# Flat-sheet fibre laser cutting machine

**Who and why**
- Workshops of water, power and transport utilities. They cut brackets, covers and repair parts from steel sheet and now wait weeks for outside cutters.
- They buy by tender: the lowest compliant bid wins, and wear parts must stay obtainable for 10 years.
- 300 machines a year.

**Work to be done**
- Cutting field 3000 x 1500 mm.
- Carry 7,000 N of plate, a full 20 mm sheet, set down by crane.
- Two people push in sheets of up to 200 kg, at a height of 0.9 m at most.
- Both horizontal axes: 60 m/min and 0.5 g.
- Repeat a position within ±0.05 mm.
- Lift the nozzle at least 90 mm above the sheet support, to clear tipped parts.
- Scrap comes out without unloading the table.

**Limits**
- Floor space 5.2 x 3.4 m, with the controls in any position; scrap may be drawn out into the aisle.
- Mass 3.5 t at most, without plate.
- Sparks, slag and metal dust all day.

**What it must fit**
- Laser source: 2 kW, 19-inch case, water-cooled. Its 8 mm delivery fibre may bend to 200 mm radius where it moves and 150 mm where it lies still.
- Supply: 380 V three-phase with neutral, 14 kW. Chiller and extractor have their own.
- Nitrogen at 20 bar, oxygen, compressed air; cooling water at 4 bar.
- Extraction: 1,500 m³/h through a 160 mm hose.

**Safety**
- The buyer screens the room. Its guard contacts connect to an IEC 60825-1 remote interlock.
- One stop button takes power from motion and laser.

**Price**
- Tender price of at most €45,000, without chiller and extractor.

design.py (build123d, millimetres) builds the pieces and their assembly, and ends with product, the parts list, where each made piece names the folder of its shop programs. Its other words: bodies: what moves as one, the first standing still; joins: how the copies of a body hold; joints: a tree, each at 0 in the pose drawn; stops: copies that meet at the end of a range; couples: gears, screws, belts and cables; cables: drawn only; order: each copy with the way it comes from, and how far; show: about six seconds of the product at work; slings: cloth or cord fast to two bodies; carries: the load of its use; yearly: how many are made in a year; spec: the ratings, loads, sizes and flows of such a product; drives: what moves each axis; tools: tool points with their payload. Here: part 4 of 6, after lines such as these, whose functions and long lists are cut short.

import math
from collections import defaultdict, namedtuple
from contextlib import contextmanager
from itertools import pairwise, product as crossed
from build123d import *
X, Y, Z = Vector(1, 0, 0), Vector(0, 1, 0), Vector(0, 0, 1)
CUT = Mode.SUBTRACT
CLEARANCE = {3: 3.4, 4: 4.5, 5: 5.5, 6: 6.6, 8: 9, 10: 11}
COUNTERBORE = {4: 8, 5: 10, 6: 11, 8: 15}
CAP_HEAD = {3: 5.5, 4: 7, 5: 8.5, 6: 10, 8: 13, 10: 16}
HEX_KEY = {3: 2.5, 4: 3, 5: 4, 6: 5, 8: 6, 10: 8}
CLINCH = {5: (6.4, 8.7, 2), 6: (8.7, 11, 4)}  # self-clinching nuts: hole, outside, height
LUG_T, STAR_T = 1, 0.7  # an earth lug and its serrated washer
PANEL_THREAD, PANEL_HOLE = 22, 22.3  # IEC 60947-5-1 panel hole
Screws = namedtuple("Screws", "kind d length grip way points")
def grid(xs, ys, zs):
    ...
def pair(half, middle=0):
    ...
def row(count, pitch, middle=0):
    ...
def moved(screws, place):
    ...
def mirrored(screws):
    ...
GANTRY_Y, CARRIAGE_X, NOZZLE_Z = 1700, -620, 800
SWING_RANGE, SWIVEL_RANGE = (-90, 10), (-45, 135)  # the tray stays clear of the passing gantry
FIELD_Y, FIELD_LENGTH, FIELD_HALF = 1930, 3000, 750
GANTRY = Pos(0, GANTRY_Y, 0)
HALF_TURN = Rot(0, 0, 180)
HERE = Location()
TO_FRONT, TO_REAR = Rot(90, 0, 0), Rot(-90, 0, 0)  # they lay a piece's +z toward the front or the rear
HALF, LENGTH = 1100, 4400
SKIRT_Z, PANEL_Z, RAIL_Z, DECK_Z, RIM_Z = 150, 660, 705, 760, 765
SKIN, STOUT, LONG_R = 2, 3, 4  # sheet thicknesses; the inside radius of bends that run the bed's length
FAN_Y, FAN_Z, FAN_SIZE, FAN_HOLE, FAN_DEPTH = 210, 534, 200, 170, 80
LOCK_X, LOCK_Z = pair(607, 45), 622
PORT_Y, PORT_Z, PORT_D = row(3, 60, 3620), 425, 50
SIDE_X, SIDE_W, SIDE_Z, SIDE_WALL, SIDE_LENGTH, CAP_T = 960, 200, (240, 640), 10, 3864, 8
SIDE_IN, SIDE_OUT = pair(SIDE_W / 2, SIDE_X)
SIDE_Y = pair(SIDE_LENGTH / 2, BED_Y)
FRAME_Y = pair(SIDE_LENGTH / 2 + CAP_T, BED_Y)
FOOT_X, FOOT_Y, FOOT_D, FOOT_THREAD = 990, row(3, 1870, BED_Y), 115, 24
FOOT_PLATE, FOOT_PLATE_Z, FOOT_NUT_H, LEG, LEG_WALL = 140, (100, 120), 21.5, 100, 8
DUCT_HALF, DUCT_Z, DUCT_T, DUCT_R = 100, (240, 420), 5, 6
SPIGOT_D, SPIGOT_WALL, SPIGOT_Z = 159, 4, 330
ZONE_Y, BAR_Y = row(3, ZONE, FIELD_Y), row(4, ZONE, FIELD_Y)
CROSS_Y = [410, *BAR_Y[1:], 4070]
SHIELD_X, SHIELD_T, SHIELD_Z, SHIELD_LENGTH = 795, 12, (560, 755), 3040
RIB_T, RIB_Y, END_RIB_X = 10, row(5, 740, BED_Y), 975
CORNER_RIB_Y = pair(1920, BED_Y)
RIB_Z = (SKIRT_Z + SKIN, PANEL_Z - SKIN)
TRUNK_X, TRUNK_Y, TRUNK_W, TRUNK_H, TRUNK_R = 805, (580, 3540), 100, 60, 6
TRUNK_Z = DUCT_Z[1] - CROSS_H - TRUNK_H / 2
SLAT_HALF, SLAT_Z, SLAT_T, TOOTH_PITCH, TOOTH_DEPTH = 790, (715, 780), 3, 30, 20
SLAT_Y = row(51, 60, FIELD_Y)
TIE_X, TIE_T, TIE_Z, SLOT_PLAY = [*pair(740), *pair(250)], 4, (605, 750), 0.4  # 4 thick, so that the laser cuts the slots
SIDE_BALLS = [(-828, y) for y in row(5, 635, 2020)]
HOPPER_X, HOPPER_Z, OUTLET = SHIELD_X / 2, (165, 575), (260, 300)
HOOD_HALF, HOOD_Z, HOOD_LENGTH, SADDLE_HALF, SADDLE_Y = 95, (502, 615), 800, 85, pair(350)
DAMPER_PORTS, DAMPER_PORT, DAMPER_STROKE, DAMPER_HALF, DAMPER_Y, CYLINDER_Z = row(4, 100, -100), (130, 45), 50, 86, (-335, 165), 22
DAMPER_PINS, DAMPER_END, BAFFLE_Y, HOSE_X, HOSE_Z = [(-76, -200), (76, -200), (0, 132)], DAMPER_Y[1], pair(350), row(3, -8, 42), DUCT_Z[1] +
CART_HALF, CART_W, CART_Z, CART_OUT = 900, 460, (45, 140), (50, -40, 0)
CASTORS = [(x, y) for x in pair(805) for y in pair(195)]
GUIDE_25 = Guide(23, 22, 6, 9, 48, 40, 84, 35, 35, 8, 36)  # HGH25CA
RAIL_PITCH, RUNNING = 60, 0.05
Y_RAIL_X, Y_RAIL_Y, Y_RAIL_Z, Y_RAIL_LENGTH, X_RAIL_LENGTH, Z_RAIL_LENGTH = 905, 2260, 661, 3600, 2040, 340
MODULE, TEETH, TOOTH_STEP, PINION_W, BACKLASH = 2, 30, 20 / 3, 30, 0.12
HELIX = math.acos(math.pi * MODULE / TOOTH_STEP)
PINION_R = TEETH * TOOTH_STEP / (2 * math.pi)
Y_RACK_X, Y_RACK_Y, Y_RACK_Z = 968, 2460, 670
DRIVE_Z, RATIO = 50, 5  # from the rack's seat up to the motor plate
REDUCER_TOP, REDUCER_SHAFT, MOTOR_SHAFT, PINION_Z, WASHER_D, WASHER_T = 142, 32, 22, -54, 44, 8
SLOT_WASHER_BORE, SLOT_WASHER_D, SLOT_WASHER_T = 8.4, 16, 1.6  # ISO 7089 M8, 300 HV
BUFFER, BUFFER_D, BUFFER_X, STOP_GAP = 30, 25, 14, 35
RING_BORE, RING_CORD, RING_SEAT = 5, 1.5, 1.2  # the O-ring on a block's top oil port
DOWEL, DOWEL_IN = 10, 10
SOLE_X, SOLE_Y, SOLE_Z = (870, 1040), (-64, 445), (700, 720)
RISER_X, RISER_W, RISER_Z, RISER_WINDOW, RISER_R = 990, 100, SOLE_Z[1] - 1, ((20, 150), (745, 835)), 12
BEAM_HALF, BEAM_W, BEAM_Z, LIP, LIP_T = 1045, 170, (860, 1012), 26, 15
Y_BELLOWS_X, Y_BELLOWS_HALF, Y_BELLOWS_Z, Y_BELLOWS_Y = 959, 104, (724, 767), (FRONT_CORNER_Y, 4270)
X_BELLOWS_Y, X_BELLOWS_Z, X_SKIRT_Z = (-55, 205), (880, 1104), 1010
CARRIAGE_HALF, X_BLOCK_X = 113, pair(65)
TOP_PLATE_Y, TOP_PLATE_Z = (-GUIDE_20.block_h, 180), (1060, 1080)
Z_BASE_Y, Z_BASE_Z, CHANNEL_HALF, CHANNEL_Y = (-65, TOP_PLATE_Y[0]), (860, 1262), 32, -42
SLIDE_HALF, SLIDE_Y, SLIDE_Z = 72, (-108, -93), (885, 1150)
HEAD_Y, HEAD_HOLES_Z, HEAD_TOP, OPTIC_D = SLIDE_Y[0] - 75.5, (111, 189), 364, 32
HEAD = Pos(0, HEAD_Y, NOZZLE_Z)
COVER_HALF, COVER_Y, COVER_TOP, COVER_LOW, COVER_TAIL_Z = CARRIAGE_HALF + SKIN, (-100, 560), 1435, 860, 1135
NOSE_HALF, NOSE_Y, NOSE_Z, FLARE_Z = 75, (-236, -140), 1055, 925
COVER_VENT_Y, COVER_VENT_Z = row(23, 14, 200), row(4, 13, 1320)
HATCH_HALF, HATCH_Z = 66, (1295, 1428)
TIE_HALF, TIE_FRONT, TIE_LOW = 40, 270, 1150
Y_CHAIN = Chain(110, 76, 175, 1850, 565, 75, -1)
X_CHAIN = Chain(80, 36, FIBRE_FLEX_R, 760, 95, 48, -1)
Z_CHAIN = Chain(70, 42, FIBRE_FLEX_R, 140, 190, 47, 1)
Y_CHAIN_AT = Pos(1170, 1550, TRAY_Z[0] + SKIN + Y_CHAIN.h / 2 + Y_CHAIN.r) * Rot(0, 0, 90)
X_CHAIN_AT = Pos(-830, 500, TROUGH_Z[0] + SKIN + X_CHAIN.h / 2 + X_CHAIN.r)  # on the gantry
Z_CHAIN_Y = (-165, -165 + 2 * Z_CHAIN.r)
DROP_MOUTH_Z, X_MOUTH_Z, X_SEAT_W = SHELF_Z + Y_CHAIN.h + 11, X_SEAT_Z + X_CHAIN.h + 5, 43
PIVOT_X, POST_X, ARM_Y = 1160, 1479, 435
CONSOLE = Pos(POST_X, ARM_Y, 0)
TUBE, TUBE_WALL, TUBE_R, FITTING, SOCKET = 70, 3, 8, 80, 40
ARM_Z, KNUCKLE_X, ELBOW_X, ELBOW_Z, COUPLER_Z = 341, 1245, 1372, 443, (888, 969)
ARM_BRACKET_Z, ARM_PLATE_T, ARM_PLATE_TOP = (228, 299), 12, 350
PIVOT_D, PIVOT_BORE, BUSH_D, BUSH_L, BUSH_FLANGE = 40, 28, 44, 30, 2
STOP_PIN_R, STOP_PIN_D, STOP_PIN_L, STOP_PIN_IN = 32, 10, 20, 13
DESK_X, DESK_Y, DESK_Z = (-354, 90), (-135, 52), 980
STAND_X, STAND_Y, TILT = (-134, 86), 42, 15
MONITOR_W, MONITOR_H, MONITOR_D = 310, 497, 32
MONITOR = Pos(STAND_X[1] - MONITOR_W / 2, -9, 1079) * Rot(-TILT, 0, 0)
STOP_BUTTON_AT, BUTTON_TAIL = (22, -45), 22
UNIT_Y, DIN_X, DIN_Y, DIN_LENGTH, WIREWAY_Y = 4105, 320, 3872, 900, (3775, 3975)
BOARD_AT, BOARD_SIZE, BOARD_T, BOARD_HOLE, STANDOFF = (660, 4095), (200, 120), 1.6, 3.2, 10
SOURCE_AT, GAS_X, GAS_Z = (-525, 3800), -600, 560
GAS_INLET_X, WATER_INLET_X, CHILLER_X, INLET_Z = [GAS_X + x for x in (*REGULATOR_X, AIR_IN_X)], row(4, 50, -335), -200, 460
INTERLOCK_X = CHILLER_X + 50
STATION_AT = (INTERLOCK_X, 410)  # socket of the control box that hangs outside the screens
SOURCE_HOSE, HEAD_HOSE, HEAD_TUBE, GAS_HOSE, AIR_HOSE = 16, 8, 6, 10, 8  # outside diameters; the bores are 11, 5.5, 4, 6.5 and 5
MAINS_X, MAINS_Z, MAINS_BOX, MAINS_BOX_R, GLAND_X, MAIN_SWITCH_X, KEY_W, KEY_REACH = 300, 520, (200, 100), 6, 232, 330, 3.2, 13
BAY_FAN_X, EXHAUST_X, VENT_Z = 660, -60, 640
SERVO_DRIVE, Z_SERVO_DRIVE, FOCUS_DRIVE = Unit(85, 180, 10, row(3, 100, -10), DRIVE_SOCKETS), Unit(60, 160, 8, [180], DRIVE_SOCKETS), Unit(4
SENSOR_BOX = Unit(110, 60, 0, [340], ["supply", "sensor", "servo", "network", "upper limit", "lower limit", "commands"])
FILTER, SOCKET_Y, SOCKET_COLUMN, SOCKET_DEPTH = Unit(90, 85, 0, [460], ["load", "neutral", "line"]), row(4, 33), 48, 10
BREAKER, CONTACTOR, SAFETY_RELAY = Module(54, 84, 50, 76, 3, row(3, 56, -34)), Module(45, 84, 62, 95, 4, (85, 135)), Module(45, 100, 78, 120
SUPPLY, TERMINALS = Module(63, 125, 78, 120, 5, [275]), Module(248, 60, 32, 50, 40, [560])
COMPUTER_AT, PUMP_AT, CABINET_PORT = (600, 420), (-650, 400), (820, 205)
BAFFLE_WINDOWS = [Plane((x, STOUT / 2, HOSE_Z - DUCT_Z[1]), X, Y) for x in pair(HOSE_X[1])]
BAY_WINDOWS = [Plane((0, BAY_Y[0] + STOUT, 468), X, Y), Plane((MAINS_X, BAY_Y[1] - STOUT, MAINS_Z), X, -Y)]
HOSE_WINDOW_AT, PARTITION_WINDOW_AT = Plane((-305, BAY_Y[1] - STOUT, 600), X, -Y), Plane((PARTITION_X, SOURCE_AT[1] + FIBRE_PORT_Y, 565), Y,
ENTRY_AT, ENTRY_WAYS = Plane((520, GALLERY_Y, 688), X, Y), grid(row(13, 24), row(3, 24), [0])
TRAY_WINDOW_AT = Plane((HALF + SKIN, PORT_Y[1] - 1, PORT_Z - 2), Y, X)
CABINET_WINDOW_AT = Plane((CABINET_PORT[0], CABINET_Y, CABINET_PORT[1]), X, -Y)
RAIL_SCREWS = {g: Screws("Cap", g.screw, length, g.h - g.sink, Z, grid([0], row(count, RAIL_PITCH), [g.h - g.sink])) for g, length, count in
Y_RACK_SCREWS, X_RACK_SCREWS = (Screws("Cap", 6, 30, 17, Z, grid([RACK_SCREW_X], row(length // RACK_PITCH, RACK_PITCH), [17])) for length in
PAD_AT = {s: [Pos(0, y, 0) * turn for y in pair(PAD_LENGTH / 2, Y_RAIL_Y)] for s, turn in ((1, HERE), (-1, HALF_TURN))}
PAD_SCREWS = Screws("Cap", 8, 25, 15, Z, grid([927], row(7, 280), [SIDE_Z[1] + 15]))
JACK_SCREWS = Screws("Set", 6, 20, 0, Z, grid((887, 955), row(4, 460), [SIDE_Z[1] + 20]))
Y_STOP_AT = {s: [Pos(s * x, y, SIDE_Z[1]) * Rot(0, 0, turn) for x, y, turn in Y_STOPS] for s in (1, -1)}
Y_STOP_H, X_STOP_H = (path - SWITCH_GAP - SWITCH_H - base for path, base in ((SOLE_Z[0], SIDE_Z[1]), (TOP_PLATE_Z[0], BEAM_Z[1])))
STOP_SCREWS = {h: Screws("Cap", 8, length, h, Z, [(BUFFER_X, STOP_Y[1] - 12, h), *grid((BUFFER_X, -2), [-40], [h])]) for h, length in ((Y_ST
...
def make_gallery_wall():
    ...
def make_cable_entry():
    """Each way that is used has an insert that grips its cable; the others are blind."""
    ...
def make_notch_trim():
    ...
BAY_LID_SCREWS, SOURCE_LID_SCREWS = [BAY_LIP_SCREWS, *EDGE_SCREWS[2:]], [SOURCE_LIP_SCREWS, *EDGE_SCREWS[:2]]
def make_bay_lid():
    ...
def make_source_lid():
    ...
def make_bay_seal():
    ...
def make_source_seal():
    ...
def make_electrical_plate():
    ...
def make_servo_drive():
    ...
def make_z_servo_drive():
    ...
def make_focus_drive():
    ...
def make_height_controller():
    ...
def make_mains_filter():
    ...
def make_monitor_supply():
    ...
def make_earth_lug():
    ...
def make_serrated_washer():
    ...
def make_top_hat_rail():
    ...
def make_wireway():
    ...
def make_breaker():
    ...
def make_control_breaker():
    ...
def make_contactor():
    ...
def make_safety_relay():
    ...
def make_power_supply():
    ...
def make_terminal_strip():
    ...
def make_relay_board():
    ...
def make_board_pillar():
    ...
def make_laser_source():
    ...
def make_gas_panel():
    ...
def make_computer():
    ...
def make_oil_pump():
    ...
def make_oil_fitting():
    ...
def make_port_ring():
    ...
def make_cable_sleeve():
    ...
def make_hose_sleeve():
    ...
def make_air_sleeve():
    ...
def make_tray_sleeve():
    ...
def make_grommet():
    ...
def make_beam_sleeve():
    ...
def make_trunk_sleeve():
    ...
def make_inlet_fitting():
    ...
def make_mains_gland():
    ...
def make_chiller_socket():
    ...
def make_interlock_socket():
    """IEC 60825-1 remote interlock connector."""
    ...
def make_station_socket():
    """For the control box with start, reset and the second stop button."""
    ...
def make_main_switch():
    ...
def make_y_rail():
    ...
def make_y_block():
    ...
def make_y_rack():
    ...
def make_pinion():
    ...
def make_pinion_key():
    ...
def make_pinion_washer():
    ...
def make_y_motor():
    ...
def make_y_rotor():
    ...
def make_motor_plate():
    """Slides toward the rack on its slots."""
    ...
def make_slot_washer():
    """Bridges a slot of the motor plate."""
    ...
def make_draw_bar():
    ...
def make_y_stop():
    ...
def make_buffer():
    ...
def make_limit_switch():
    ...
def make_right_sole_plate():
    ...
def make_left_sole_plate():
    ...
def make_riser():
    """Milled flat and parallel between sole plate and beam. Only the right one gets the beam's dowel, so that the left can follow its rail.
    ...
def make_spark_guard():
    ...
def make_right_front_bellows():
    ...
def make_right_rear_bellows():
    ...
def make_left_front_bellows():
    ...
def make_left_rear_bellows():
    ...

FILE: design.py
# The cutting head stands on its nozzle's tip. Ports on its right side: y and z of water in, water out, gas and the focus motor's plug; on its left, the height sensor's.
HEAD_PORTS, SENSOR_PORT, HEAD_PORT_X, HEAD_BORE, WATER_X = [(-24, 280), (-8, 240), (8, 100), (48, 315)], (8, 100), 48, 5, 24
WINDOW_Z, COLLIMATOR_Z, FOCUS_Z, FIBRE_PLUG_H = (86, 232), 212, 150, 80
PLUG_PORT_X, PLUG_PORT_Z = 26, (HEAD_TOP + 42, HEAD_TOP + 14)  # water in and out of the fibre plug's jacket
STEM_IN, ADAPTER_D, ADAPTER_L, PLUG_HOSE_X = 12, 14, 22, 62  # plug-in adapters from the 6 mm push-in ports to the 8 mm hoses
HEAD_HALF, PREAMP_T, PREAMP_W, PREAMP_H, PREAMP_Z, PREAMP_SOCKET, PREAMP_THREAD = 34, 22, 38, 44, 232, 10, 10  # the height sensor's preamplifier, on the head's left side
PREAMP_IN, PREAMP_OUT = ((SENSOR_PORT[0], z) for z in pair(PREAMP_H / 2 + PREAMP_SOCKET, PREAMP_Z))
PREAMP_SCREWS = Screws("Cap", 3, 30, PREAMP_T, -X, grid([-HEAD_HALF - PREAMP_T], pair(15.5, SENSOR_PORT[0]), pair(18, PREAMP_Z)))  # BCS100 preamplifier, 31 x 36


def make_head_body():
    mount = -HEAD_Y + SLIDE_Y[0]
    with BuildPart() as part:
        prism("Z", [(HEAD_HALF, -22), (HEAD_HALF, 34.5), (-HEAD_HALF, 34.5), (-HEAD_HALF, -22), (-22, -34.5), (22, -34.5)], (43, 275))
        chamfer(part.faces().sort_by(Axis.Z)[0].edges() + part.faces().sort_by(Axis.Z)[-1].edges(), 4)
        prism("Z", rect(pair(38), (34.5, mount), 5), (102, 323))  # focus motor
        turned([(0, 17), (23.5, 17), (23.5, 28), (21, 28), (27, 43), (22.5, 43), (22.5, 336), (18.5, 336), (18.5, 350), (14, HEAD_TOP), (0, HEAD_TOP)])  # lock ring to QBH socket
        for z in HEAD_HOLES_Z:
            prism("Y", rect(pair(60), pair(9, z), 6), (mount - 12, mount))
        rounds(13, grid(pair(16), [-34], [88]), -Y, 10)  # screws of the window drawer
        for side, (y, z) in [*crossed([1], HEAD_PORTS), (-1, SENSOR_PORT)]:
            rounds(11, [(side * 30, y, z - 22)], X * side, HEAD_PORT_X - 30)
            rounds(13, [(side * HEAD_PORT_X, y, z - 30)], Z, 30)
        turned([(0, 17), (12, 17), (12, 24), (8, 24), (OPTIC_D / 2 - 2, WINDOW_Z[0]), (OPTIC_D / 2, WINDOW_Z[0]), (OPTIC_D / 2, WINDOW_Z[1] + 4), (10, WINDOW_Z[1] + 4), (10, HEAD_TOP), (0, HEAD_TOP)], CUT)
        for (y, z), reach in zip(HEAD_PORTS, (WATER_X, WATER_X, 0)):  # the water's way through the wall, and the gas's way under the window
            holes(HEAD_BORE, [(HEAD_PORT_X, y, z)], -Z, 22 + HEAD_BORE / 2)
            holes(HEAD_BORE, [(HEAD_PORT_X, y, z - 22)], -X, HEAD_PORT_X - reach + HEAD_BORE / 2)
        inflow, outflow = (Vector(WATER_X, y, z - 22) for y, z in HEAD_PORTS[:2])
        holes(HEAD_BORE - 1, [inflow], outflow - inflow, (outflow - inflow).length)
        holes(HEAD_TUBE, [(HEAD_PORT_X, y, z) for y, z in HEAD_PORTS[:2]], -Z, STEM_IN)
        counterbore(moved(HEAD_SCREWS, HEAD.inverse()), depth=6.5)
        tap(PREAMP_SCREWS, through=PREAMP_THREAD)
    return part.part


def make_preamplifier():
    """Reads the nozzle's capacitance at its SMA socket below, and passes it on to the height controller at its keyed M12 socket above. Its case is earthed by the head."""
    with BuildPart() as part:
        prism("X", rect(pair(PREAMP_W / 2, SENSOR_PORT[0]), pair(PREAMP_H / 2, PREAMP_Z), 3), (-HEAD_HALF - PREAMP_T, -HEAD_HALF))
        rounds(6.4, [(-HEAD_PORT_X, *PREAMP_IN)], Z, PREAMP_SOCKET)
        rounds(12, [(-HEAD_PORT_X, *PREAMP_OUT)], -Z, PREAMP_SOCKET)
        clear(PREAMP_SCREWS)
    return part.part


def make_head_window():
    with BuildPart() as part:
        rounds(OPTIC_D, [(0, 0, 0)], Z, 4)
    return part.part


def make_collimator():
    with BuildPart() as part:
        turned([(0, -2), (OPTIC_D / 2, 0), (OPTIC_D / 2, 6), (0, 8)])
    return part.part


def make_focus_cell():
    with BuildPart() as part:
        turned([(0, -4), (14, -2), (14, -14), (OPTIC_D / 2 - RUNNING, -14), (OPTIC_D / 2 - RUNNING, 14), (14, 14), (14, 2), (0, 4)])
    return part.part


def make_ceramic_ring():
    with BuildPart() as part:
        turned([(7, 11), (12, 11), (12, 24), (7, 24)])
    return part.part


def make_nozzle():
    with BuildPart() as part:
        turned([(0.75, 0), (2.5, 0), (14, 8), (14, 11), (7, 11), (7, 16), (5, 16), (5, 8), (0.75, 1.5)])
    return part.part


def make_fibre_plug():
    with BuildPart() as part:
        turned([(0, HEAD_TOP - 40), (10, HEAD_TOP - 40), (10, HEAD_TOP), (13, HEAD_TOP), (13, HEAD_TOP + 55), (7, HEAD_TOP + FIBRE_PLUG_H), (0, HEAD_TOP + FIBRE_PLUG_H)])
        rounds(11, grid([0], [0], PLUG_PORT_Z), X, PLUG_PORT_X)
        turned(rect((6, 11), (PLUG_PORT_Z[1] - 4, PLUG_PORT_Z[0] + 4)), CUT)  # water jacket
        holes(HEAD_BORE, grid([PLUG_PORT_X], [0], PLUG_PORT_Z), -X, PLUG_PORT_X - 8)
        holes(HEAD_TUBE, grid([PLUG_PORT_X], [0], PLUG_PORT_Z), -X, STEM_IN)
    return part.part


def make_hose_adapter():
    with BuildPart() as part:
        rounds(ADAPTER_D, [(0, 0, 0)], Z, ADAPTER_L)
        rounds(HEAD_TUBE, [(0, 0, 0)], -Z, STEM_IN)
        holes(HEAD_BORE - 1, [(0, 0, ADAPTER_L)], -Z, ADAPTER_L + STEM_IN)
    return part.part


def make_hose_elbow():
    stem = PLUG_HOSE_X - PLUG_PORT_X + STEM_IN
    with BuildPart() as part:
        rounds(ADAPTER_D, [(0, 0, ADAPTER_L)], -Z, ADAPTER_L + HEAD_TUBE)
        rounds(HEAD_TUBE, [(0, 0, 0)], -X, stem)
        holes(HEAD_BORE, [(0, 0, ADAPTER_L)], -Z, ADAPTER_L + HEAD_BORE / 2)
        holes(HEAD_BORE - 1, [(0, 0, 0)], -X, stem)
    return part.part


# ================================================================ carriage cover
def carriage_cover(notch):
    """The right half: side, and half of the roof and of the back."""
    (front, back), top, middle = COVER_Y, COVER_TOP, 0.25
    side, clear_x = (COVER_HALF - SKIN, COVER_HALF), Z_CHAIN.w / 2 + 3
    with BuildPart() as part:
        fold("Y", [(COVER_HALF, COVER_TAIL_Z), (COVER_HALF, top), (middle, top)], (front, back - BEND))
        fold("Z", [(COVER_HALF, 0), (COVER_HALF, back), (middle, back)], (COVER_TAIL_Z, top - BEND))
        prism("X", [(front, COVER_LOW), (Z_BASE_Y[1] - 1, COVER_LOW), (Z_BASE_Y[1] - 1, TOP_PLATE_Z[0] - 1, 3), (X_BELLOWS_Y[1], TOP_PLATE_Z[0] - 1), (X_BELLOWS_Y[1], COVER_TAIL_Z), (front, COVER_TAIL_Z)], side)
        prism("Z", [(middle, NOSE_Y[0]), (NOSE_HALF, NOSE_Y[0], BEND), (NOSE_HALF, NOSE_Y[1]), (COVER_HALF - 6, front - 6), (COVER_HALF - 6, front), (middle, front)], (top - SKIN, top))
        windows("Z", [rect(pair(clear_x), pair(Z_CHAIN.h / 2 + 5, y), 3) for y in Z_CHAIN_Y], (top - SKIN, top))
        holes(8, [(COVER_HALF, y, z) for i, y in enumerate(COVER_VENT_Y) for k, z in enumerate(COVER_VENT_Z) if (i + k) % 2], -X, SKIN)
        if notch:
            windows("X", [rect(pair(X_CHAIN.w / 2 + 4, X_CHAIN_AT.position.Y), (COVER_TAIL_Z - 10, X_MOUTH_Z), 4)], side)
        clear(COVER_SCREWS, NOSE_SCREWS, TAIL_SCREWS, *TIE_SCREWS)
        nut_holes(X_BELLOWS_SCREWS)
    return part.part


def make_right_carriage_cover():
    return carriage_cover(False)


def make_left_carriage_cover():
    return left_hand(carriage_cover(True))


TIE_NUTS = [*TIE_SCREWS, *map(mirrored, TIE_SCREWS)]


def make_cover_tie():
    """Joins the two halves under the seam of roof and back, so that they make one stiff box."""
    back, top = COVER_Y[1] - SKIN, COVER_TOP - SKIN
    with BuildPart() as part:
        fold("X", [(back, TIE_LOW), (back, top), (TIE_FRONT, top)], pair(TIE_HALF))
        nut_holes(*TIE_NUTS)
    return part.part


def make_head_cover():
    (front, waist), top = NOSE_Y, COVER_TOP - SKIN
    flare = CARRIAGE_HALF - NOSE_HALF
    right = [(NOSE_HALF, front), (NOSE_HALF, waist), (CARRIAGE_HALF, waist + flare), (CARRIAGE_HALF, COVER_Y[0] + 28)]
    slant = Plane((NOSE_HALF, waist, 0), x_dir=(1, 1, 0), z_dir=(1, -1, 0))
    with BuildPart() as part:
        fold("Z", [(0, front), *right], (COVER_LOW, top))
        windows("X", [[(front - 1, COVER_LOW), (front - 1, NOSE_Z), (front + 8, NOSE_Z), (waist - 5, FLARE_Z), (waist + 4, FLARE_Z), (waist + 4, COVER_LOW)]], (0, NOSE_HALF + 1))
        extrude(slant * outline([(0, COVER_LOW), (flare * math.sqrt(2) - 6, COVER_LOW), (6, FLARE_Z), (0, FLARE_Z)]), amount=BEND, both=True, mode=CUT)
        prism("Z", [(CARRIAGE_HALF - 3, waist + flare - 13), (CARRIAGE_HALF - 13, waist + flare - 3), (CARRIAGE_HALF - 13, 0), (COVER_HALF, 0), (COVER_HALF, waist + flare - 13)], (top - BEND, top), CUT)
        windows("Y", [rect(pair(HATCH_HALF - 14), (HATCH_Z[0] + 16, HATCH_Z[1] - 16), 6)], (front, front + SKIN))
        nut_holes(NOSE_SCREWS, HATCH_SCREWS)
        mirror(about=Plane.YZ)
    return part.part


def make_head_hatch():
    with BuildPart() as part:
        prism("Y", rect(pair(HATCH_HALF), HATCH_Z, 4), (NOSE_Y[0] - SKIN, NOSE_Y[0]))
        clear(HATCH_SCREWS)
    return part.part


# ================================================================ swing arm and console
FITTING_Y, ARM_ZS = pair(FITTING / 2, ARM_Y), pair(FITTING / 2, ARM_Z)
SWING_PIN, SWIVEL_PIN = 150, 215  # degrees round the pivots
CABLE_WAY, POST_WAY, ARM_WAY_Z, POST_WAY_Z, KNUCKLE_WAY_DEPTH, PIVOT_SEAT, SWING_SLOT_DEPTH, ELBOW_R = 32, 40, ARM_Z + 11, ARM_Z - 8, 68, 31, 6, 22
SOCKET_HALF, JOURNAL_D, COLLAR_D, HUB_D = TUBE / 2 + 0.2, PIVOT_D - RUNNING, 52, 80
PIVOT_Z = (ARM_BRACKET_Z[0] - BUSH_FLANGE - 5.1, ARM_BRACKET_Z[0] - BUSH_FLANGE - 0.1, ARM_ZS[0] + PIVOT_SEAT - 1)
GROOVE_D, GROOVE_Z = 35, pair(2.8, HUB_SCREW.points[0][2])
HUB_Z = (HUB_SCREW.points[0][2] - 6, COUPLER_Z[1] + BUSH_FLANGE, DESK_Z - STOUT)


def on_circle(middle, angle, z):
    return middle + STOP_PIN_R * math.cos(math.radians(angle)), ARM_Y + STOP_PIN_R * math.sin(math.radians(angle)), z


def stop_slot(middle, angles, zs):
    start, end = angles[0] + 0.3, angles[1] - 0.3
    with BuildSketch(across("Z", zs[0])) as slot:
        SlotArc(Edge.make_three_point_arc(*(on_circle(middle, a, 0) for a in (start, (start + end) / 2, end))), STOP_PIN_D + 0.4)
    extrude(slot.sketch, amount=zs[1] - zs[0], dir=Z, mode=CUT)


def make_arm_plate():
    with BuildPart() as part:
        prism("X", rect(pair(66, ARM_Y), (ARM_BRACKET_Z[0], ARM_PLATE_TOP), 6), (SIDE_OUT, SIDE_OUT + ARM_PLATE_T))
        clear(ARM_PLATE_SCREWS, ARM_BRACKET_SCREWS)
    return part.part


def make_arm_bracket():
    (low, top), root, nose = ARM_BRACKET_Z, SIDE_OUT + ARM_PLATE_T, PIVOT_X + FITTING / 2
    with BuildPart() as part:
        block((root, nose), FITTING_Y, ARM_BRACKET_Z)
        holes(BUSH_D, [(PIVOT_X, ARM_Y, top)], -Z, top - low)
        holes(STOP_PIN_D, [on_circle(PIVOT_X, SWING_PIN, top)], -Z, STOP_PIN_IN)
        holes(STOP_PIN_D - 0.2, [on_circle(PIVOT_X, SWING_PIN, top)], -Z, STOP_PIN_IN + 1)
        tap(ARM_BRACKET_SCREWS)
    return part.part


def make_bush():
    with BuildPart() as part:
        turned([(PIVOT_D / 2, -BUSH_L), (BUSH_D / 2 - 0.5, -BUSH_L), (BUSH_D / 2, 1 - BUSH_L), (BUSH_D / 2, 0), (COLLAR_D / 2, 0), (COLLAR_D / 2, BUSH_FLANGE), (PIVOT_D / 2, BUSH_FLANGE)])
    return part.part


def make_arm_pivot():
    """Hollow, for the console's cables."""
    r, bore, (low, shoulder, top) = JOURNAL_D / 2, PIVOT_BORE / 2, PIVOT_Z
    with BuildPart() as part:
        turned([(bore + 1, low), (COLLAR_D / 2, low), (COLLAR_D / 2, shoulder), (r, shoulder), (r, top - 1), (r - 1, top), (bore + 1, top), (bore, top - 1), (bore, low + 1)])
    return part.part


def make_arm_knuckle():
    low, floor = ARM_ZS[0], KNUCKLE_X - SOCKET
    with BuildPart() as part:
        block((PIVOT_X - FITTING / 2, KNUCKLE_X), FITTING_Y, ARM_ZS)
        windows("X", [rect(pair(SOCKET_HALF, ARM_Y), pair(SOCKET_HALF, ARM_Z), TUBE_R)], (floor, KNUCKLE_X))
        holes(PIVOT_D, [(PIVOT_X, ARM_Y, low)], Z, PIVOT_SEAT)
        holes(CABLE_WAY, [(PIVOT_X, ARM_Y, low)], Z, KNUCKLE_WAY_DEPTH)
        holes(CABLE_WAY, [(floor, ARM_Y, ARM_WAY_Z)], -X, floor - PIVOT_X)
        stop_slot(PIVOT_X, (SWING_PIN - SWING_RANGE[1], SWING_PIN - SWING_RANGE[0]), (low, low + SWING_SLOT_DEPTH))
        clear(KNUCKLE_SCREWS)
        tap(PIVOT_SET_SCREWS, through=22)
    return part.part


def make_arm_tube():
    with BuildPart() as part:
        tube("X", pair(TUBE / 2, ARM_Y), pair(TUBE / 2, ARM_Z), TUBE_WALL, TUBE_R, (KNUCKLE_X - SOCKET, ELBOW_X + SOCKET))
        nut_holes(KNUCKLE_SCREWS, ELBOW_ARM_SCREWS, through=TUBE_WALL)
    return part.part


def elbow_outline():
    (low, top), (left, right) = ARM_ZS, pair(FITTING / 2, POST_X)
    return [(ELBOW_X, low), (right - ELBOW_R, low), (right, low + ELBOW_R), (right, ELBOW_Z), (left, ELBOW_Z), (left, top, ELBOW_R), (ELBOW_X, top)]


def make_arm_elbow():
    with BuildPart() as part:
        prism("Y", elbow_outline(), FITTING_Y)
        windows("X", [rect(pair(SOCKET_HALF, ARM_Y), pair(SOCKET_HALF, ARM_Z), TUBE_R)], (ELBOW_X, ELBOW_X + SOCKET))
        windows("Z", [rect(pair(SOCKET_HALF, POST_X), pair(SOCKET_HALF, ARM_Y), TUBE_R)], (ELBOW_Z - SOCKET, ELBOW_Z))
        holes(CABLE_WAY, [(ELBOW_X, ARM_Y, ARM_WAY_Z)], X, POST_X - ELBOW_X)
        holes(POST_WAY, [(POST_X, ARM_Y, ELBOW_Z)], -Z, ELBOW_Z - POST_WAY_Z)
        clear(ELBOW_ARM_SCREWS, ELBOW_POST_SCREWS)
    return part.part


def make_arm_post():
    with BuildPart() as part:
        tube("Z", pair(TUBE / 2, POST_X), pair(TUBE / 2, ARM_Y), TUBE_WALL, TUBE_R, (ELBOW_Z - SOCKET, COUPLER_Z[0] + SOCKET))
        nut_holes(ELBOW_POST_SCREWS, COUPLER_SCREWS, through=TUBE_WALL)
    return part.part


def make_post_cap():
    low, top = COUPLER_Z
    with BuildPart() as part:
        block(pair(FITTING / 2, POST_X), FITTING_Y, COUPLER_Z)
        windows("Z", [rect(pair(SOCKET_HALF, POST_X), pair(SOCKET_HALF, ARM_Y), TUBE_R)], (low, low + SOCKET))
        holes(BUSH_D, [(POST_X, ARM_Y, top)], -Z, top - low)
        stop_slot(POST_X, [SWIVEL_PIN + a for a in SWIVEL_RANGE], (top - STOP_PIN_IN, top))
        clear(COUPLER_SCREWS)
        holes(COUNTERBORE[HUB_SCREW.d], HUB_SCREW.points, Y, FITTING)
        tap(HUB_SCREW, through=14)
    return part.part


def make_console_hub():
    """The groove takes the tip of a screw, so that the console can't be lifted out."""
    r, bore, root, (low, seat, top), (under, over) = JOURNAL_D / 2, PIVOT_BORE / 2, GROOVE_D / 2, HUB_Z, GROOVE_Z
    with BuildPart() as part:
        turned([(bore, low), (r - 1, low), (r, low + 1), (r, under), (root, under), (root, over), (r, over), (r, seat), (HUB_D / 2, seat), (HUB_D / 2, top), (bore, top)])
        holes(STOP_PIN_D, [Vector(on_circle(POST_X, SWIVEL_PIN, top)) - CONSOLE.position], -Z, top - seat)
    return part.part


def make_keyboard_tray():
    low, bend = DESK_Z - 18, 2 * STOUT
    with BuildPart() as part:
        fold("X", [(0, DESK_Z), (DESK_Y[0], DESK_Z), (DESK_Y[0], low)], (DESK_X[0] + bend, DESK_X[1] - bend), STOUT)
        fold("X", [(DESK_Y[1], low), (DESK_Y[1], DESK_Z), (0, DESK_Z)], (DESK_X[0] + bend, -FITTING + 15), STOUT)  # stiffens the overhang
        fold("Y", [(DESK_X[1], low), (DESK_X[1], DESK_Z), (DESK_X[0], DESK_Z), (DESK_X[0], low)], (DESK_Y[0] + bend, DESK_Y[1] - bend), STOUT)
        holes(PIVOT_BORE, [(0, 0, DESK_Z)], -Z, STOUT)
    return part.part


def behind_monitor(y, z):
    return tuple((MONITOR * Pos(0, y, z)).position)[1:]


KNEE_Z = (STAND_Y - behind_monitor(MONITOR_D, 0)[0]) / math.sin(math.radians(TILT))  # up the monitor's back


def make_monitor_stand():
    with BuildPart() as part:
        fold("X", [behind_monitor(MONITOR_D, MONITOR_H / 2 + 70), behind_monitor(MONITOR_D, KNEE_Z), (STAND_Y, DESK_Z)], STAND_X, STOUT)
        windows("Y", [rect(pair(76, sum(STAND_X) / 2), (1000, 1062), 6)], (STAND_Y, STAND_Y + STOUT))
        clear(moved(VESA_SCREWS, MONITOR))
        nut_holes(STAND_LID_SCREWS, through=STOUT)
    return part.part


def make_stand_lid():
    with BuildPart() as part:
        prism("Y", rect(pair(98, sum(STAND_X) / 2), (990, 1072), 4), (STAND_Y + STOUT, STAND_Y + STOUT + SKIN))
        clear(STAND_LID_SCREWS)
    return part.part


def make_button_box():
    """Drawn upright, from the middle of the monitor's lower edge."""
    def upright(y, z):
        return tuple((MONITOR.inverse() * Pos(0, y, z)).position)[1:]

    (left, right), slope = [x - MONITOR.position.X for x in STAND_X], math.tan(math.radians(TILT))
    heel = upright(STAND_Y, DESK_Z)
    low = heel[1] - (heel[0] - BEND) * slope
    with BuildPart() as part:
        fold("Z", [(left, BEND + 1), (left, 0), (right, 0), (right, BEND + 1)], (low, -0.5))
        for x in (left, right - SKIN):
            prism("X", [(BEND, low), heel, (MONITOR_D + 1 + 2, KNEE_Z - 3 / slope), (MONITOR_D + 1, KNEE_Z - 3 / slope), (MONITOR_D + 1, -0.5), (BEND, -0.5)], (x, x + SKIN))
        holes(PANEL_HOLE, [(STOP_BUTTON_AT[0], 0, STOP_BUTTON_AT[1])], Y, SKIN)
    return part.part


def make_monitor_case():
    half = MONITOR_W / 2
    with BuildPart() as part:
        fold("X", [(0, 0), (MONITOR_D, 0), (MONITOR_D, MONITOR_H), (0, MONITOR_H)], pair(half - BEND))
        fold("Z", [(half, 0), (half, MONITOR_D), (-half, MONITOR_D), (-half, 0)], (BEND, MONITOR_H - BEND))
        windows("Z", [rect((35, 95), (-5, 20), 3)], (0, SKIN))
        holes(CLEARANCE[VESA_SCREWS.d], VESA_SCREWS.points, -Y, VESA_SCREWS.grip)
    return part.part


def make_monitor():
    with BuildPart() as part:
        prism("Y", rect(pair(MONITOR_W / 2 - 3), (3, MONITOR_H - 3), 2), (-1, 22))
        block(pair(110), (22, MONITOR_D - SKIN), pair(140, MONITOR_H / 2))
        tap(VESA_SCREWS, through=9)
    return part.part


def make_keyboard():
    with BuildPart() as part:
        prism("Z", rect(pair(145), pair(45), 6), (0, 12))
        extrude([across("Z", 12) * outline(rect(pair(8, x), pair(7, y))) for x in row(15, 18.5) for y in row(5, 16.5)], amount=5, dir=Z)
    return part.part


def make_mouse():
    with BuildPart() as part:
        prism("X", [(-46, 0), (46, 0), (40, 34, 26), (-46, 22, 14)], pair(30))
        prism("Z", rect(pair(30), pair(46), 26), (0, 40), Mode.INTERSECT)
    return part.part

# ================================================================ standard parts
def make_screw(kind, d, length):
    head, key = CAP_HEAD[d] / 2, HEX_KEY[d]
    profile, top = {"Cap": ([(head, 0), (head, d), (0, d)], d),
                    "Button": ([(0.93 * d, 0), (0.93 * d, 0.1 * d), (0.5 * d, 0.55 * d), (0, 0.55 * d)], 0.55 * d),
                    "Flat": ([(1.12 * d, 0), (0, 0)], 0),
                    "Set": ([(0, 0)], 0)}[kind]
    with BuildPart() as part:
        turned([(0, -length), (0.4 * d, -length), (d / 2, 0.1 * d - length), (d / 2, -0.62 * d * (kind == "Flat")), *profile])
        with BuildSketch(across("Z", top)):
            RegularPolygon((key if kind == "Cap" else 0.6 * key) / 2, 6, major_radius=False)
        extrude(amount=-0.45 * d, mode=CUT)
    return part.part


def dowel(d, length):
    with BuildPart() as part:
        rounds(d, [(0, 0, 0)], Z, length)
        chamfer(part.edges().filter_by(GeomType.CIRCLE), d / 10)
    return part.part


def make_beam_dowel():
    return dowel(DOWEL_D, DOWEL_L)


def make_dowel():
    return dowel(DOWEL, 2 * DOWEL_IN)


def make_stop_pin():
    return dowel(STOP_PIN_D, STOP_PIN_L)


def nut(d, flats, height):
    with BuildPart() as part:
        with BuildSketch():
            RegularPolygon(flats / 2, 6, major_radius=False)
            Circle(d / 2, mode=CUT)
        extrude(amount=height)
    return part.part


def make_foot_nut():
    return nut(FOOT_THREAD, 36, FOOT_NUT_H)


def make_panel_nut():
    return nut(PANEL_THREAD, 26, 5)


def make_plain_nut():
    return nut(6, 10, 5.2)


def clinch_nut(d):
    hole, outside, height = CLINCH[d]
    with BuildPart() as part:
        turned([(d / 2, -0.9), (hole / 2, -0.9), (hole / 2, 0), (outside / 2, 0), (outside / 2, height), (d / 2, height)])
    return part.part


def make_clinch_nut():
    return clinch_nut(5)


def make_large_clinch_nut():
    return clinch_nut(6)


# ================================================================ placing: each call notes the copies, their body and their step of assembly
UP = Z * 900
BOTH_SIDES = {1: HERE, -1: HALF_TURN}
places, bodies, joins, order = defaultdict(list), defaultdict(list, bed=[]), [], []
open_links, open_groups, screw_sizes = [("bed", HERE)], [order], set()


def title(make):
    return make.__name__.removeprefix("make_").replace("_", " ").capitalize()


def screw_title(kind, d, length):
    return f"{kind} screw M{d}x{length}"


@contextmanager
def link(body=None, datum=HERE):
    """What is placed inside belongs to that body, and is measured from that datum within the one that holds."""
    open_links.append((body or open_links[-1][0], open_links[-1][1] * datum))
    yield
    open_links.pop()


def lay(name, ats=(HERE,), body=None):
    names = []
    for at in [ats] if isinstance(ats, Location) else ats:
        places[name].append(open_links[-1][1] * at)
        names.append(f"{name}-{len(places[name])}")
    bodies[body or open_links[-1][0]] += names
    return names


def step(names, *moves, **more):
    """The moves lead from the place outward."""
    entry = {"put": names} | more
    if len(moves) == 1:
        entry |= {"from": list(moves[0].normalized()), "travel": moves[0].length}
    elif moves:
        entry["path"] = [list(move) for move in moves]
    open_groups[-1].append(entry)
    return names


def put(make, ats=(HERE,), *moves, body=None):
    return step(lay(title(make), ats, body), *moves)


@contextmanager
def group(name, *moves, **more):
    """Built aside, then brought in by the moves."""
    open_groups.append([])
    yield
    steps = open_groups.pop()
    order.append({"group": name, "steps": steps})
    step(["@" + name], *moves, **more)


def screw(*patterns, body=None, then=()):
    for s in patterns:
        screw_sizes.add(s[:3])
        names = lay(screw_title(*s[:3]), [Plane(p, z_dir=s.way).location for p in s.points], body)
        step(names, moved(s, open_links[-1][1]).way * (s.length + 15), *then)


def join(kind, these, those):
    joins.extend([a, b, kind] for a, b in crossed(these, those))


def join_each(kind, these, those):
    joins.extend([a, b, kind] for a, b in zip(these, those))


def clinch(sheet, *patterns, thick=SKIN, then=()):
    """Presses a nut into the back of the sheet for each screw; inside a channel, the moves in then lead out."""
    for s in patterns:
        ats, back = [Plane(p, z_dir=-s.way).location for p in below(s, s.grip + thick)], -moved(s, open_links[-1][1]).way
        join("press", sheet, put(make_clinch_nut if s.d == 5 else make_large_clinch_nut, ats, back * (8 if then else 300), *then))


def put_with_nuts(make, patterns, *moves, thick=SKIN, inward=None):
    with group(title(make).lower(), *moves):
        clinch(put(make), *patterns, thick=thick, then=(inward * 100, UP) if inward else ())


def put_sleeves(sheet, make, *planes):
    for plane in planes:
        join("press", sheet, put(make, plane.location, plane.z_dir * 30, UP))


def earth_point(name, out=UP):
    """A lug on a serrated washer, which bites through the paint."""
    way = EARTH_SCREWS[name].way * (-1 if name in ON_SHEET else 1)
    if name in ON_SHEET:
        screw(EARTH_SCREWS[name])
    for make in (make_serrated_washer, make_earth_lug):
        put(make, EARTH_AT[name], way * 50, out)
    if name in ON_SHEET:
        put(make_plain_nut, EARTH_AT[name] * Pos(0, 0, LUG_T + STAR_T), way * 50, out)
    else:
        screw(EARTH_SCREWS[name], then=[way * 25, out])


def port_rings(guide, ats, way):
    put(make_port_ring, [at * Pos(0, guide.port, guide.block_h - RING_SEAT / 2) for at in ats], way * 100)


def feed(make, *ways):
    put(make, [Plane(p, z_dir=s.way).location for s in ways for p in s.points], ways[0].way * 100)


def sided(screws, side):
    return screws if side > 0 else mirrored(screws)


def panel_mount(make, ats, way, tail=55, then=()):
    """Fittings go into their panel holes, and their nuts onto them from behind."""
    put(make, ats, way * 60)
    put(make_panel_nut, [at * Pos(0, 0, -SKIN) * Rot(180, 0, 0) for at in ats], way * -tail, *then)


# ---------------------------------------------------------------- the welded bed
duct_floor = put(make_duct_floor)
duct = put(make_fume_duct, HERE, UP)
outlet_cap = put(make_outlet_cap, Pos(0, SIDE_Y[1], 0), Y * 100)
join("weld", duct, duct_floor + outlet_cap + put(make_duct_cap, Pos(0, FRAME_Y[0], 0), Y * -100))
BAFFLES_AT = [Pos(0, zone + y, DUCT_Z[1]) for zone in ZONE_Y for y in BAFFLE_Y]
baffles = put(make_duct_baffle, BAFFLES_AT, UP)
join("weld", duct, baffles)
join("weld", outlet_cap, put(make_duct_spigot, Pos(0, FRAME_Y[1], SPIGOT_Z) * TO_REAR, Y * 100))
side_beams, cross_members, end_ribs = {}, {}, {}
for side, turn in BOTH_SIDES.items():
    out = X * (side * 300)
    members = cross_members[side] = put(make_cross_member, [Pos(0, y, 0) * turn for y in CROSS_Y[:3]], out) + put(make_bay_cross_member, [Pos(0, y, 0) * turn for y in CROSS_Y[3:]], out)
    beam = side_beams[side] = put(make_right_side_beam if side > 0 else make_left_side_beam, HERE, out)
    caps = put(make_beam_cap, [Pos(side * SIDE_X, y, 0) for y in (FRAME_Y[0], SIDE_Y[1])], out)
    legs = put(make_leg, [Pos(side * FOOT_X, y, FOOT_PLATE_Z[1]) for y in FOOT_Y], out)
    ribs = put(make_side_rib, [Pos(0, y, 0) * turn for y in RIB_Y + CORNER_RIB_Y], out)
    end_ribs[side] = put(make_front_rib, Pos(side * END_RIB_X, 0, 0), UP) + put(make_rear_rib, Pos(side * END_RIB_X, 0, 0), UP)
    join("weld", members, duct + beam)
    join("weld", beam, caps + legs + ribs)
    join_each("weld", legs, put(make_foot_plate, [Pos(side * FOOT_X, y, FOOT_PLATE_Z[0]) for y in FOOT_Y], out))
    join_each("weld", caps, end_ribs[side])
cross_bars = put(make_cross_bar, [Pos(0, y, 0) for y in BAR_Y], UP)
join("weld", side_beams[1] + side_beams[-1] + put(make_bed_shield, [Pos(x, FIELD_Y, 0) for x in pair(SHIELD_X + SHIELD_T / 2)], UP), cross_bars)
front_header = put(make_header, HEADERS_AT[0], UP)
join("weld", front_header, [ribs[0] for ribs in end_ribs.values()])
join("weld", put(make_header, HEADERS_AT[1:], Y * 100), [ribs[1] for ribs in end_ribs.values()])
join("weld", put(make_deck_bearer, HERE, UP), [ribs[0] for ribs in end_ribs.values()])
for side, beam in side_beams.items():
    join("weld", beam, put(make_bellows_track, Pos(side * (SIDE_IN - STOUT / 2), 0, 0), UP))
trunk = put(make_cable_trunk, HERE, Z * -200)
join("weld", trunk, cross_members[1][1:4])
for y, way in zip(TRUNK_Y, (-Y, Y)):
    join("press", trunk, put(make_trunk_sleeve, Plane((TRUNK_X, y, TRUNK_Z), X, way).location, way * 30, Z * -200))
join("press", side_beams[1], put(make_beam_sleeve, [Plane((SIDE_OUT, y, PORT_Z), Y, X).location for y in PORT_Y], X * 300))
earth_point("bed")
for k, (x, y) in enumerate(crossed(pair(FOOT_X), FOOT_Y), 1):
    with group(f"foot {k}", Z * -100):
        put(make_levelling_foot, Pos(x, y, 0))
        put(make_foot_nut, Pos(x, y, FOOT_PLATE_Z[0] - FOOT_NUT_H), Z * 100)

# ---------------------------------------------------------------- fume gates, hoppers, slats and carts
for baffle, at in zip(baffles, BAFFLES_AT):
    with link(datum=at):
        put_sleeves([baffle], make_air_sleeve, *BAFFLE_WINDOWS)
for k, zone in enumerate(ZONE_Y, 1):
    ridge = []
    with link(datum=Pos(0, zone, DUCT_Z[1])):
        put(make_damper, HERE, UP, body=f"damper {k}")
        put(make_shoulder_screw, [Pos(x, y, 0) for x, y in DAMPER_PINS], UP)
        step(lay("Cylinder barrel") + lay("Cylinder rod", body=f"damper {k}"), Y * 12, UP)
        screw(CYLINDER_SCREWS)
        put(make_plain_nut, Pos(0, DAMPER_END - STOUT, CYLINDER_Z) * TO_FRONT, Y * -15, UP, body=f"damper {k}")
    for side, turn in BOTH_SIDES.items():
        with link(datum=Pos(side * HOPPER_X, zone, 0) * turn):
            with group(f"hopper {k} {'right' if side > 0 else 'left'}", UP):
                inner = put(make_inner_hopper_half)
                ridge += inner
                outer = put(make_outer_hopper_half, HALF_TURN, X * (side * 100))
                join("weld", inner, outer)
                join("weld", inner + outer, put(make_hopper_hanger, [HERE, HALF_TURN], UP))
            screw(HANGER_SCREWS, moved(HANGER_SCREWS, HALF_TURN))
    with link(datum=Pos(0, zone, 0)), group(f"hood {k}", UP):
        hood, saddles = put(make_ridge_hood), put(make_hood_saddle, [Pos(0, y, 0) for y in SADDLE_Y], Z * -200)
        join("weld", hood, saddles)
        join("rests", saddles, ridge)
    with link(f"cart {k}", Pos(CART_OUT[k - 1], zone, 0)), group(f"cart {k}", X * 2200):
        clinch(put(make_scrap_cart), CASTOR_STEMS, thick=STOUT)
        put(make_castor, [Pos(x, y, 0) for x, y in CASTORS], Z * -20)
ties = put(make_slat_tie, [Pos(x, FIELD_Y, 0) for x in TIE_X], UP)
clinch(ties[-1:], EARTH_SCREWS["table"], thick=TIE_T, then=[UP])
earth_point("table")
slats = put(make_slat, [Pos(0, y, SLAT_Z[0]) for y in SLAT_Y], UP)
join("rests", ties, cross_bars)
join("rests", slats, ties)

# ---------------------------------------------------------------- electrical bay and front compartment
with group("bay", UP):
    tub = put(make_bay_tub)
    clinch(tub, *TUB_NUTS, thick=STOUT)
    source_end, partition, gallery, bay_end = (put(make, HERE, UP) for make in (make_source_end_wall, make_bay_partition, make_gallery_wall, make_bay_end_wall))
    join("weld", tub, source_end + partition + bay_end + gallery)
    join("weld", gallery, partition + bay_end)
    for wall, screws, inward in ((source_end, EDGE_SCREWS[:1], X), (partition, EDGE_SCREWS[1:3], -X), (bay_end, EDGE_SCREWS[3:], -X)):
        clinch(wall, *screws, thick=STOUT, then=[inward * 100, UP])
    put_sleeves(tub, make_hose_sleeve, HOSE_WINDOW_AT)
    put_sleeves(tub, make_cable_sleeve, *BAY_WINDOWS)
    put_sleeves(partition, make_hose_sleeve, PARTITION_WINDOW_AT)
    put_sleeves(gallery, make_cable_entry, ENTRY_AT)
    join("glue", tub, put(make_notch_trim, HERE, Z * 10, Vector(-40, -40, 0), UP) + put(make_mains_seal, HERE, Y * 100))
    put(make_exhaust_filter, vent_at(EXHAUST_X), Y * 100)
    screw(moved(VENT_SCREWS, vent_at(EXHAUST_X)), then=[UP])
screw(BAY_SCREWS)
with group("switchgear", UP):
    clinch(put(make_electrical_plate), *PLATE_NUTS, thick=STOUT)
    for make, unit in ((make_servo_drive, SERVO_DRIVE), (make_z_servo_drive, Z_SERVO_DRIVE), (make_focus_drive, FOCUS_DRIVE), (make_height_controller, SENSOR_BOX), (make_mains_filter, FILTER)):
        put(make, [on_plate((x, UNIT_Y)) for x in unit.xs], UP)
    screw(*(moved(UNIT_SCREWS, at) for at in UNITS_AT))
    din_rail = put(make_top_hat_rail, STRIPS_AT[0], UP)
    put(make_wireway, STRIPS_AT[1:], UP)
    screw(*(moved(DIN_SCREWS, at) for at in STRIPS_AT))
    earth_point("plate")
    for make, xs in ((make_breaker, BREAKER.xs[:2]), (make_control_breaker, BREAKER.xs[2:]), (make_contactor, CONTACTOR.xs), (make_safety_relay, SAFETY_RELAY.xs),
                     (make_power_supply, SUPPLY.xs), (make_terminal_strip, TERMINALS.xs)):
        join("snap", put(make, [on_plate((x, DIN_Y)) for x in xs], UP), din_rail)
    with link(datum=BOARD):
        put(make_board_pillar, [Pos(x, y, -STANDOFF) for x, y, _ in BOARD_SCREWS.points], UP)
        put(make_relay_board, HERE, UP)
        screw(BOARD_SCREWS)
screw(PLATE_SCREWS)
put(make_filter_fan, vent_at(BAY_FAN_X), Y * (FAN_DEPTH + 5), Z * -115, Y * 400)
screw(moved(VENT_SCREWS, vent_at(BAY_FAN_X)), then=[Y * -FAN_DEPTH, UP])
for make, at, screws, way in ((make_laser_source, in_bay(SOURCE_AT), SOURCE_SCREWS, UP), (make_gas_panel, GAS_PANEL, GAS_SCREWS, Y * 400)):
    put(make, at, way)
    screw(moved(screws, at))
with group("front cabinet", Y * -40, Z * -130, Y * -400):
    cabinet = put(make_front_cabinet)
    clinch(cabinet, *CABINET_NUTS, thick=STOUT)
    put_sleeves(cabinet, make_grommet, CABINET_WINDOW_AT)
    earth_point("cabinet")
screw(CABINET_SCREWS, CABINET_TAB_SCREW, mirrored(CABINET_TAB_SCREW), DOOR_PINS)
for make, at, screws in ((make_computer, on_wall(COMPUTER_AT), COMPUTER_SCREWS), (make_oil_pump, on_wall(PUMP_AT), UNIT_SCREWS), (make_monitor_supply, MONITOR_SUPPLY_AT, UNIT_SCREWS)):
    put(make, at, Y * -400)
    screw(moved(screws, at))


# ---------------------------------------------------------------- guides, racks and drives
def guide_rails(make, guide, ats, way):
    put(make, ats, way)
    screw(*(moved(RAIL_SCREWS[guide], at) for at in ats))


def end_stops(make, ats, height):
    for at in ats:
        way = (at * Pos(Y)).position - at.position
        put(make, at, UP)
        screw(moved(STOP_SCREWS[height], at))
        put(make_buffer, at * Pos(BUFFER_X, 0, height + BUFFER_Z[height]) * TO_REAR, way * 15, UP)
        put(make_limit_switch, at * Pos(0, 0, height), UP)
        screw(moved(SWITCH_SCREWS, at * Pos(0, 0, height)))


def rack_drive(name, at, rack_at, motor, shaft, plugs):
    """Motor, reducer and pinion on their plate. The pinion is turned so that a tooth stands in a gap of the rack."""
    tooth = ((open_links[-1][1] * at).inverse() * rack_at).position.Y + (PINION_Z + DRIVE_Z) * math.tan(HELIX)
    mesh = Rot(0, 0, math.degrees((TOOTH_STEP / 2 - tooth) % TOOTH_STEP / PINION_R))
    pinion, rotor, top = f"{name} pinion", f"{name} rotor", Pos(0, 0, REDUCER_TOP)
    with link(datum=at):
        put(make_draw_bar, HERE, UP)
        screw(DRAW_BAR_SCREWS)
        with group(f"{name} drive", ((at * Pos(X)).position - at.position) * 6, UP):
            put(make_motor_plate)
            step(lay("Reducer housing") + lay("Reducer output", mesh, pinion) + lay("Reducer input", HERE, rotor), Z * 100)
            screw(REDUCER_SCREWS)
            put(make_pinion_key, mesh, ((at * mesh * Pos(X)).position - at.position) * 100, body=pinion)
            put(make_pinion, mesh, Z * -60, body=pinion)
            put(make_pinion_washer, HERE, Z * -60, body=pinion)
            screw(PINION_SCREW, body=pinion)
            step(lay(title(motor), top * Rot(0, 0, plugs)) + lay(title(shaft), top, rotor), Z * 100)
            screw(moved(MOTOR_SCREWS, top))
        put(make_slot_washer, [Pos(p) for p in below(MOTOR_PLATE_SCREWS, SLOT_WASHER_T)], Z * 45)
        screw(MOTOR_PLATE_SCREWS, DRAW_SCREWS)


def y_drive_at(side):
    x, y, z = Y_DRIVE_AT.position
    return Pos(side * x, y, z) * BOTH_SIDES[side]


for side, turn in BOTH_SIDES.items():
    hand, rack_at = "right" if side > 0 else "left", Pos(side * Y_RACK_X, Y_RACK_Y, Y_RACK_Z) * turn
    for k, at in enumerate(PAD_AT[side], 1):
        with link(datum=at):
            with group(f"{hand} pad {k}", UP):
                pad = put(make_rail_pad)
                screw(JACK_SCREWS)
            join("glue", step(lay("Pad grout"), in_place="poured"), pad + side_beams[side])
            screw(PAD_SCREWS)
    guide_rails(make_y_rail, GUIDE_25, [Pos(side * Y_RAIL_X, Y_RAIL_Y, Y_RAIL_Z)], UP)
    put(make_y_rack, rack_at, UP)
    screw(moved(Y_RACK_SCREWS, rack_at))
    with link("gantry", GANTRY):
        blocks_at = [Pos((side - 1) * Y_RAIL_X, 0, 0) * at for at in Y_BLOCK_AT]
        for at in blocks_at[::-1]:
            put(make_y_block, at, Y * (Y_RAIL_Y - Y_RAIL_LENGTH / 2 - GUIDE_25.block_l - GANTRY_Y - at.position.Y), UP)
        port_rings(GUIDE_25, blocks_at, Z)
        with group(f"{hand} end seat", UP):
            sole = put(make_right_sole_plate if side > 0 else make_left_sole_plate)
            join("press", sole, put(make_dowel, [Pos(side * x, y, z - DOWEL_IN) for x, y, z in RISER_DOWELS], UP))
            riser = put(make_riser, Pos(side * RISER_X, 0, 0), UP)
            screw(sided(RISER_SCREWS, side))
            feed(make_oil_fitting, *(sided(s, side) for s in Y_FEEDS))
            if side > 0:
                join("press", riser, put(make_beam_dowel, Pos(*BEAM_DOWEL, BEAM_Z[0] - DOWEL_L / 2), UP))
        screw(*(sided(moved(Y_BLOCK_SCREWS, at), side) for at in Y_BLOCK_AT))
        rack_drive(hand, y_drive_at(side), rack_at, make_y_motor, make_y_rotor, 180)
        put(make_spark_guard, Pos(0, sum(SOLE_Y) / 2, 0) * turn, Z * 10, X * (side * -30), UP)
        screw(sided(GUARD_SCREWS, side), then=[UP])
    end_stops(make_y_stop, Y_STOP_AT[side], Y_STOP_H)
    for end, make in enumerate((make_right_front_bellows, make_right_rear_bellows) if side > 0 else (make_left_front_bellows, make_left_rear_bellows)):
        put(make, Pos(side * Y_BELLOWS_X, 0, 0), UP, body="gantry")
        screw(sided(Y_BELLOWS_ANCHORS[end], side))
        screw(sided(moved(Y_BELLOWS_SCREWS[end], GANTRY), side), body="gantry")

# ---------------------------------------------------------------- skin of the bed
with group("arm mount", X * 300):
    put(make_arm_plate)
    bracket = put(make_arm_bracket, HERE, X * 100)
    screw(ARM_BRACKET_SCREWS)
    join("press", bracket, put(make_bush, Pos(PIVOT_X, ARM_Y, ARM_BRACKET_Z[0]) * Rot(180, 0, 0), Z * -50))
screw(ARM_PLATE_SCREWS)
with group("fan corner", X * 300):
    put(make_round_corner)
    earth_point("corner", X * -300)
    put(make_filter_fan, HERE, X * 100)
    screw(FAN_SCREWS)
put_with_nuts(make_front_corner, [mirrored(FRONT_RIM_SCREWS)], X * -300, inward=X)
screw(CORNER_SCREWS[0], mirrored(CORNER_SCREWS[0]), ROUND_CORNER_SCREW)
put_with_nuts(make_front_rail, [FRONT_RIM_SCREWS], UP, inward=-X)
screw(FRONT_RAIL_SCREWS, ROUND_RAIL_SCREW)

join("glue", front_header, put(make_door_seal, HERE, Y * -100))
with group("door", Z * 6, Y * -100, turn={"at": [0, 0, RIB_Z[0] + STOUT], "axis": list(X), "angle": 5}):
    put(make_front_door)
    panel_mount(make_door_lock, [Pos(x, 0, LOCK_Z) * TO_FRONT for x in LOCK_X], -Y)
put(make_lock_cam, [Pos(x, 0, LOCK_Z) for x in LOCK_X], Y * 40, UP)
screw(*(moved(CAM_SCREW, Pos(x, 0, LOCK_Z)) for x in LOCK_X), then=[Y * 20, UP])
with group("rear panel", Y * 200):
    join("weld", put(make_rear_panel), put(make_mains_box, HERE, Y * -200))
    earth_point("panel", Y * -200)
    for make, xs, z in ((make_inlet_fitting, GAS_INLET_X + WATER_INLET_X, INLET_Z), (make_chiller_socket, [CHILLER_X], INLET_Z), (make_interlock_socket, [INTERLOCK_X], INLET_Z), (make_station_socket, [STATION_AT[0]], STATION_AT[1]),
                        (make_mains_gland, [GLAND_X], MAINS_Z), (make_main_switch, [MAIN_SWITCH_X], MAINS_Z)):
        panel_mount(make, [Pos(x, LENGTH, z) * TO_REAR for x in xs], Y, 200)
put(make_rear_rail, HERE, UP)
screw(REAR_RAIL_SCREWS, REAR_SKIRT_SCREWS)
for side, panel, side_rail, corner, top_rim in ((1, make_right_side_panel, make_right_side_rail, make_right_rear_corner, make_right_rim),
                                                (-1, make_left_side_panel, make_left_side_rail, make_left_rear_corner, make_left_rim)):
    put(panel, HERE, X * (side * 300))
    for make, screws in ((side_rail, RIM_SCREWS), (corner, REAR_RIM_SCREWS)):
        put_with_nuts(make, [sided(screws, side)], X * (side * 300), inward=X * -side)
    screw(*(sided(s, side) for s in (RAIL_FIXINGS, SKIRT_SCREWS, CORNER_SCREWS[1])))
    put(top_rim, HERE, X * (side * 300))
    screw(sided(RIM_SCREWS, side), sided(REAR_RIM_SCREWS, side))
put_with_nuts(make_corner_rim, [CORNER_LID_SCREWS], UP, inward=-X)
screw(FRONT_RIM_SCREWS, mirrored(FRONT_RIM_SCREWS))
put_with_nuts(make_chain_tray, [moved(chain_screws(Y_CHAIN)[0], Y_CHAIN_AT)], X * 300)
screw(TRAY_SCREWS)
put_sleeves(["Chain tray-1"], make_tray_sleeve, TRAY_WINDOW_AT)
put_with_nuts(make_front_deck, DECK_NUTS, UP, thick=STOUT)
screw(DECK_SCREWS, BEARER_SCREWS)
for name, make, seal, screws in (("bay lid", make_bay_lid, make_bay_seal, BAY_LID_SCREWS), ("source lid", make_source_lid, make_source_seal, SOURCE_LID_SCREWS)):
    with group(name, UP):
        join("glue", put(make), put(seal, HERE, Z * -100))
        earth_point(name, Z * -100)
    screw(*screws)
for make, ats, screws in ((make_corner_lid, [HERE], CORNER_LID_SCREWS), (make_rear_rim, [HERE], REAR_DECK_SCREWS),
                          (make_right_edge_strip, [HERE], STRIP_SCREWS), (make_left_edge_strip, [HERE], mirrored(STRIP_SCREWS))):
    put(make, ats, UP)
    screw(*(moved(screws, at) for at in ats))
BALL_AT = [Pos(*at, DECK_Z) for at in SIDE_BALLS] + FRONT_BALLS_AT
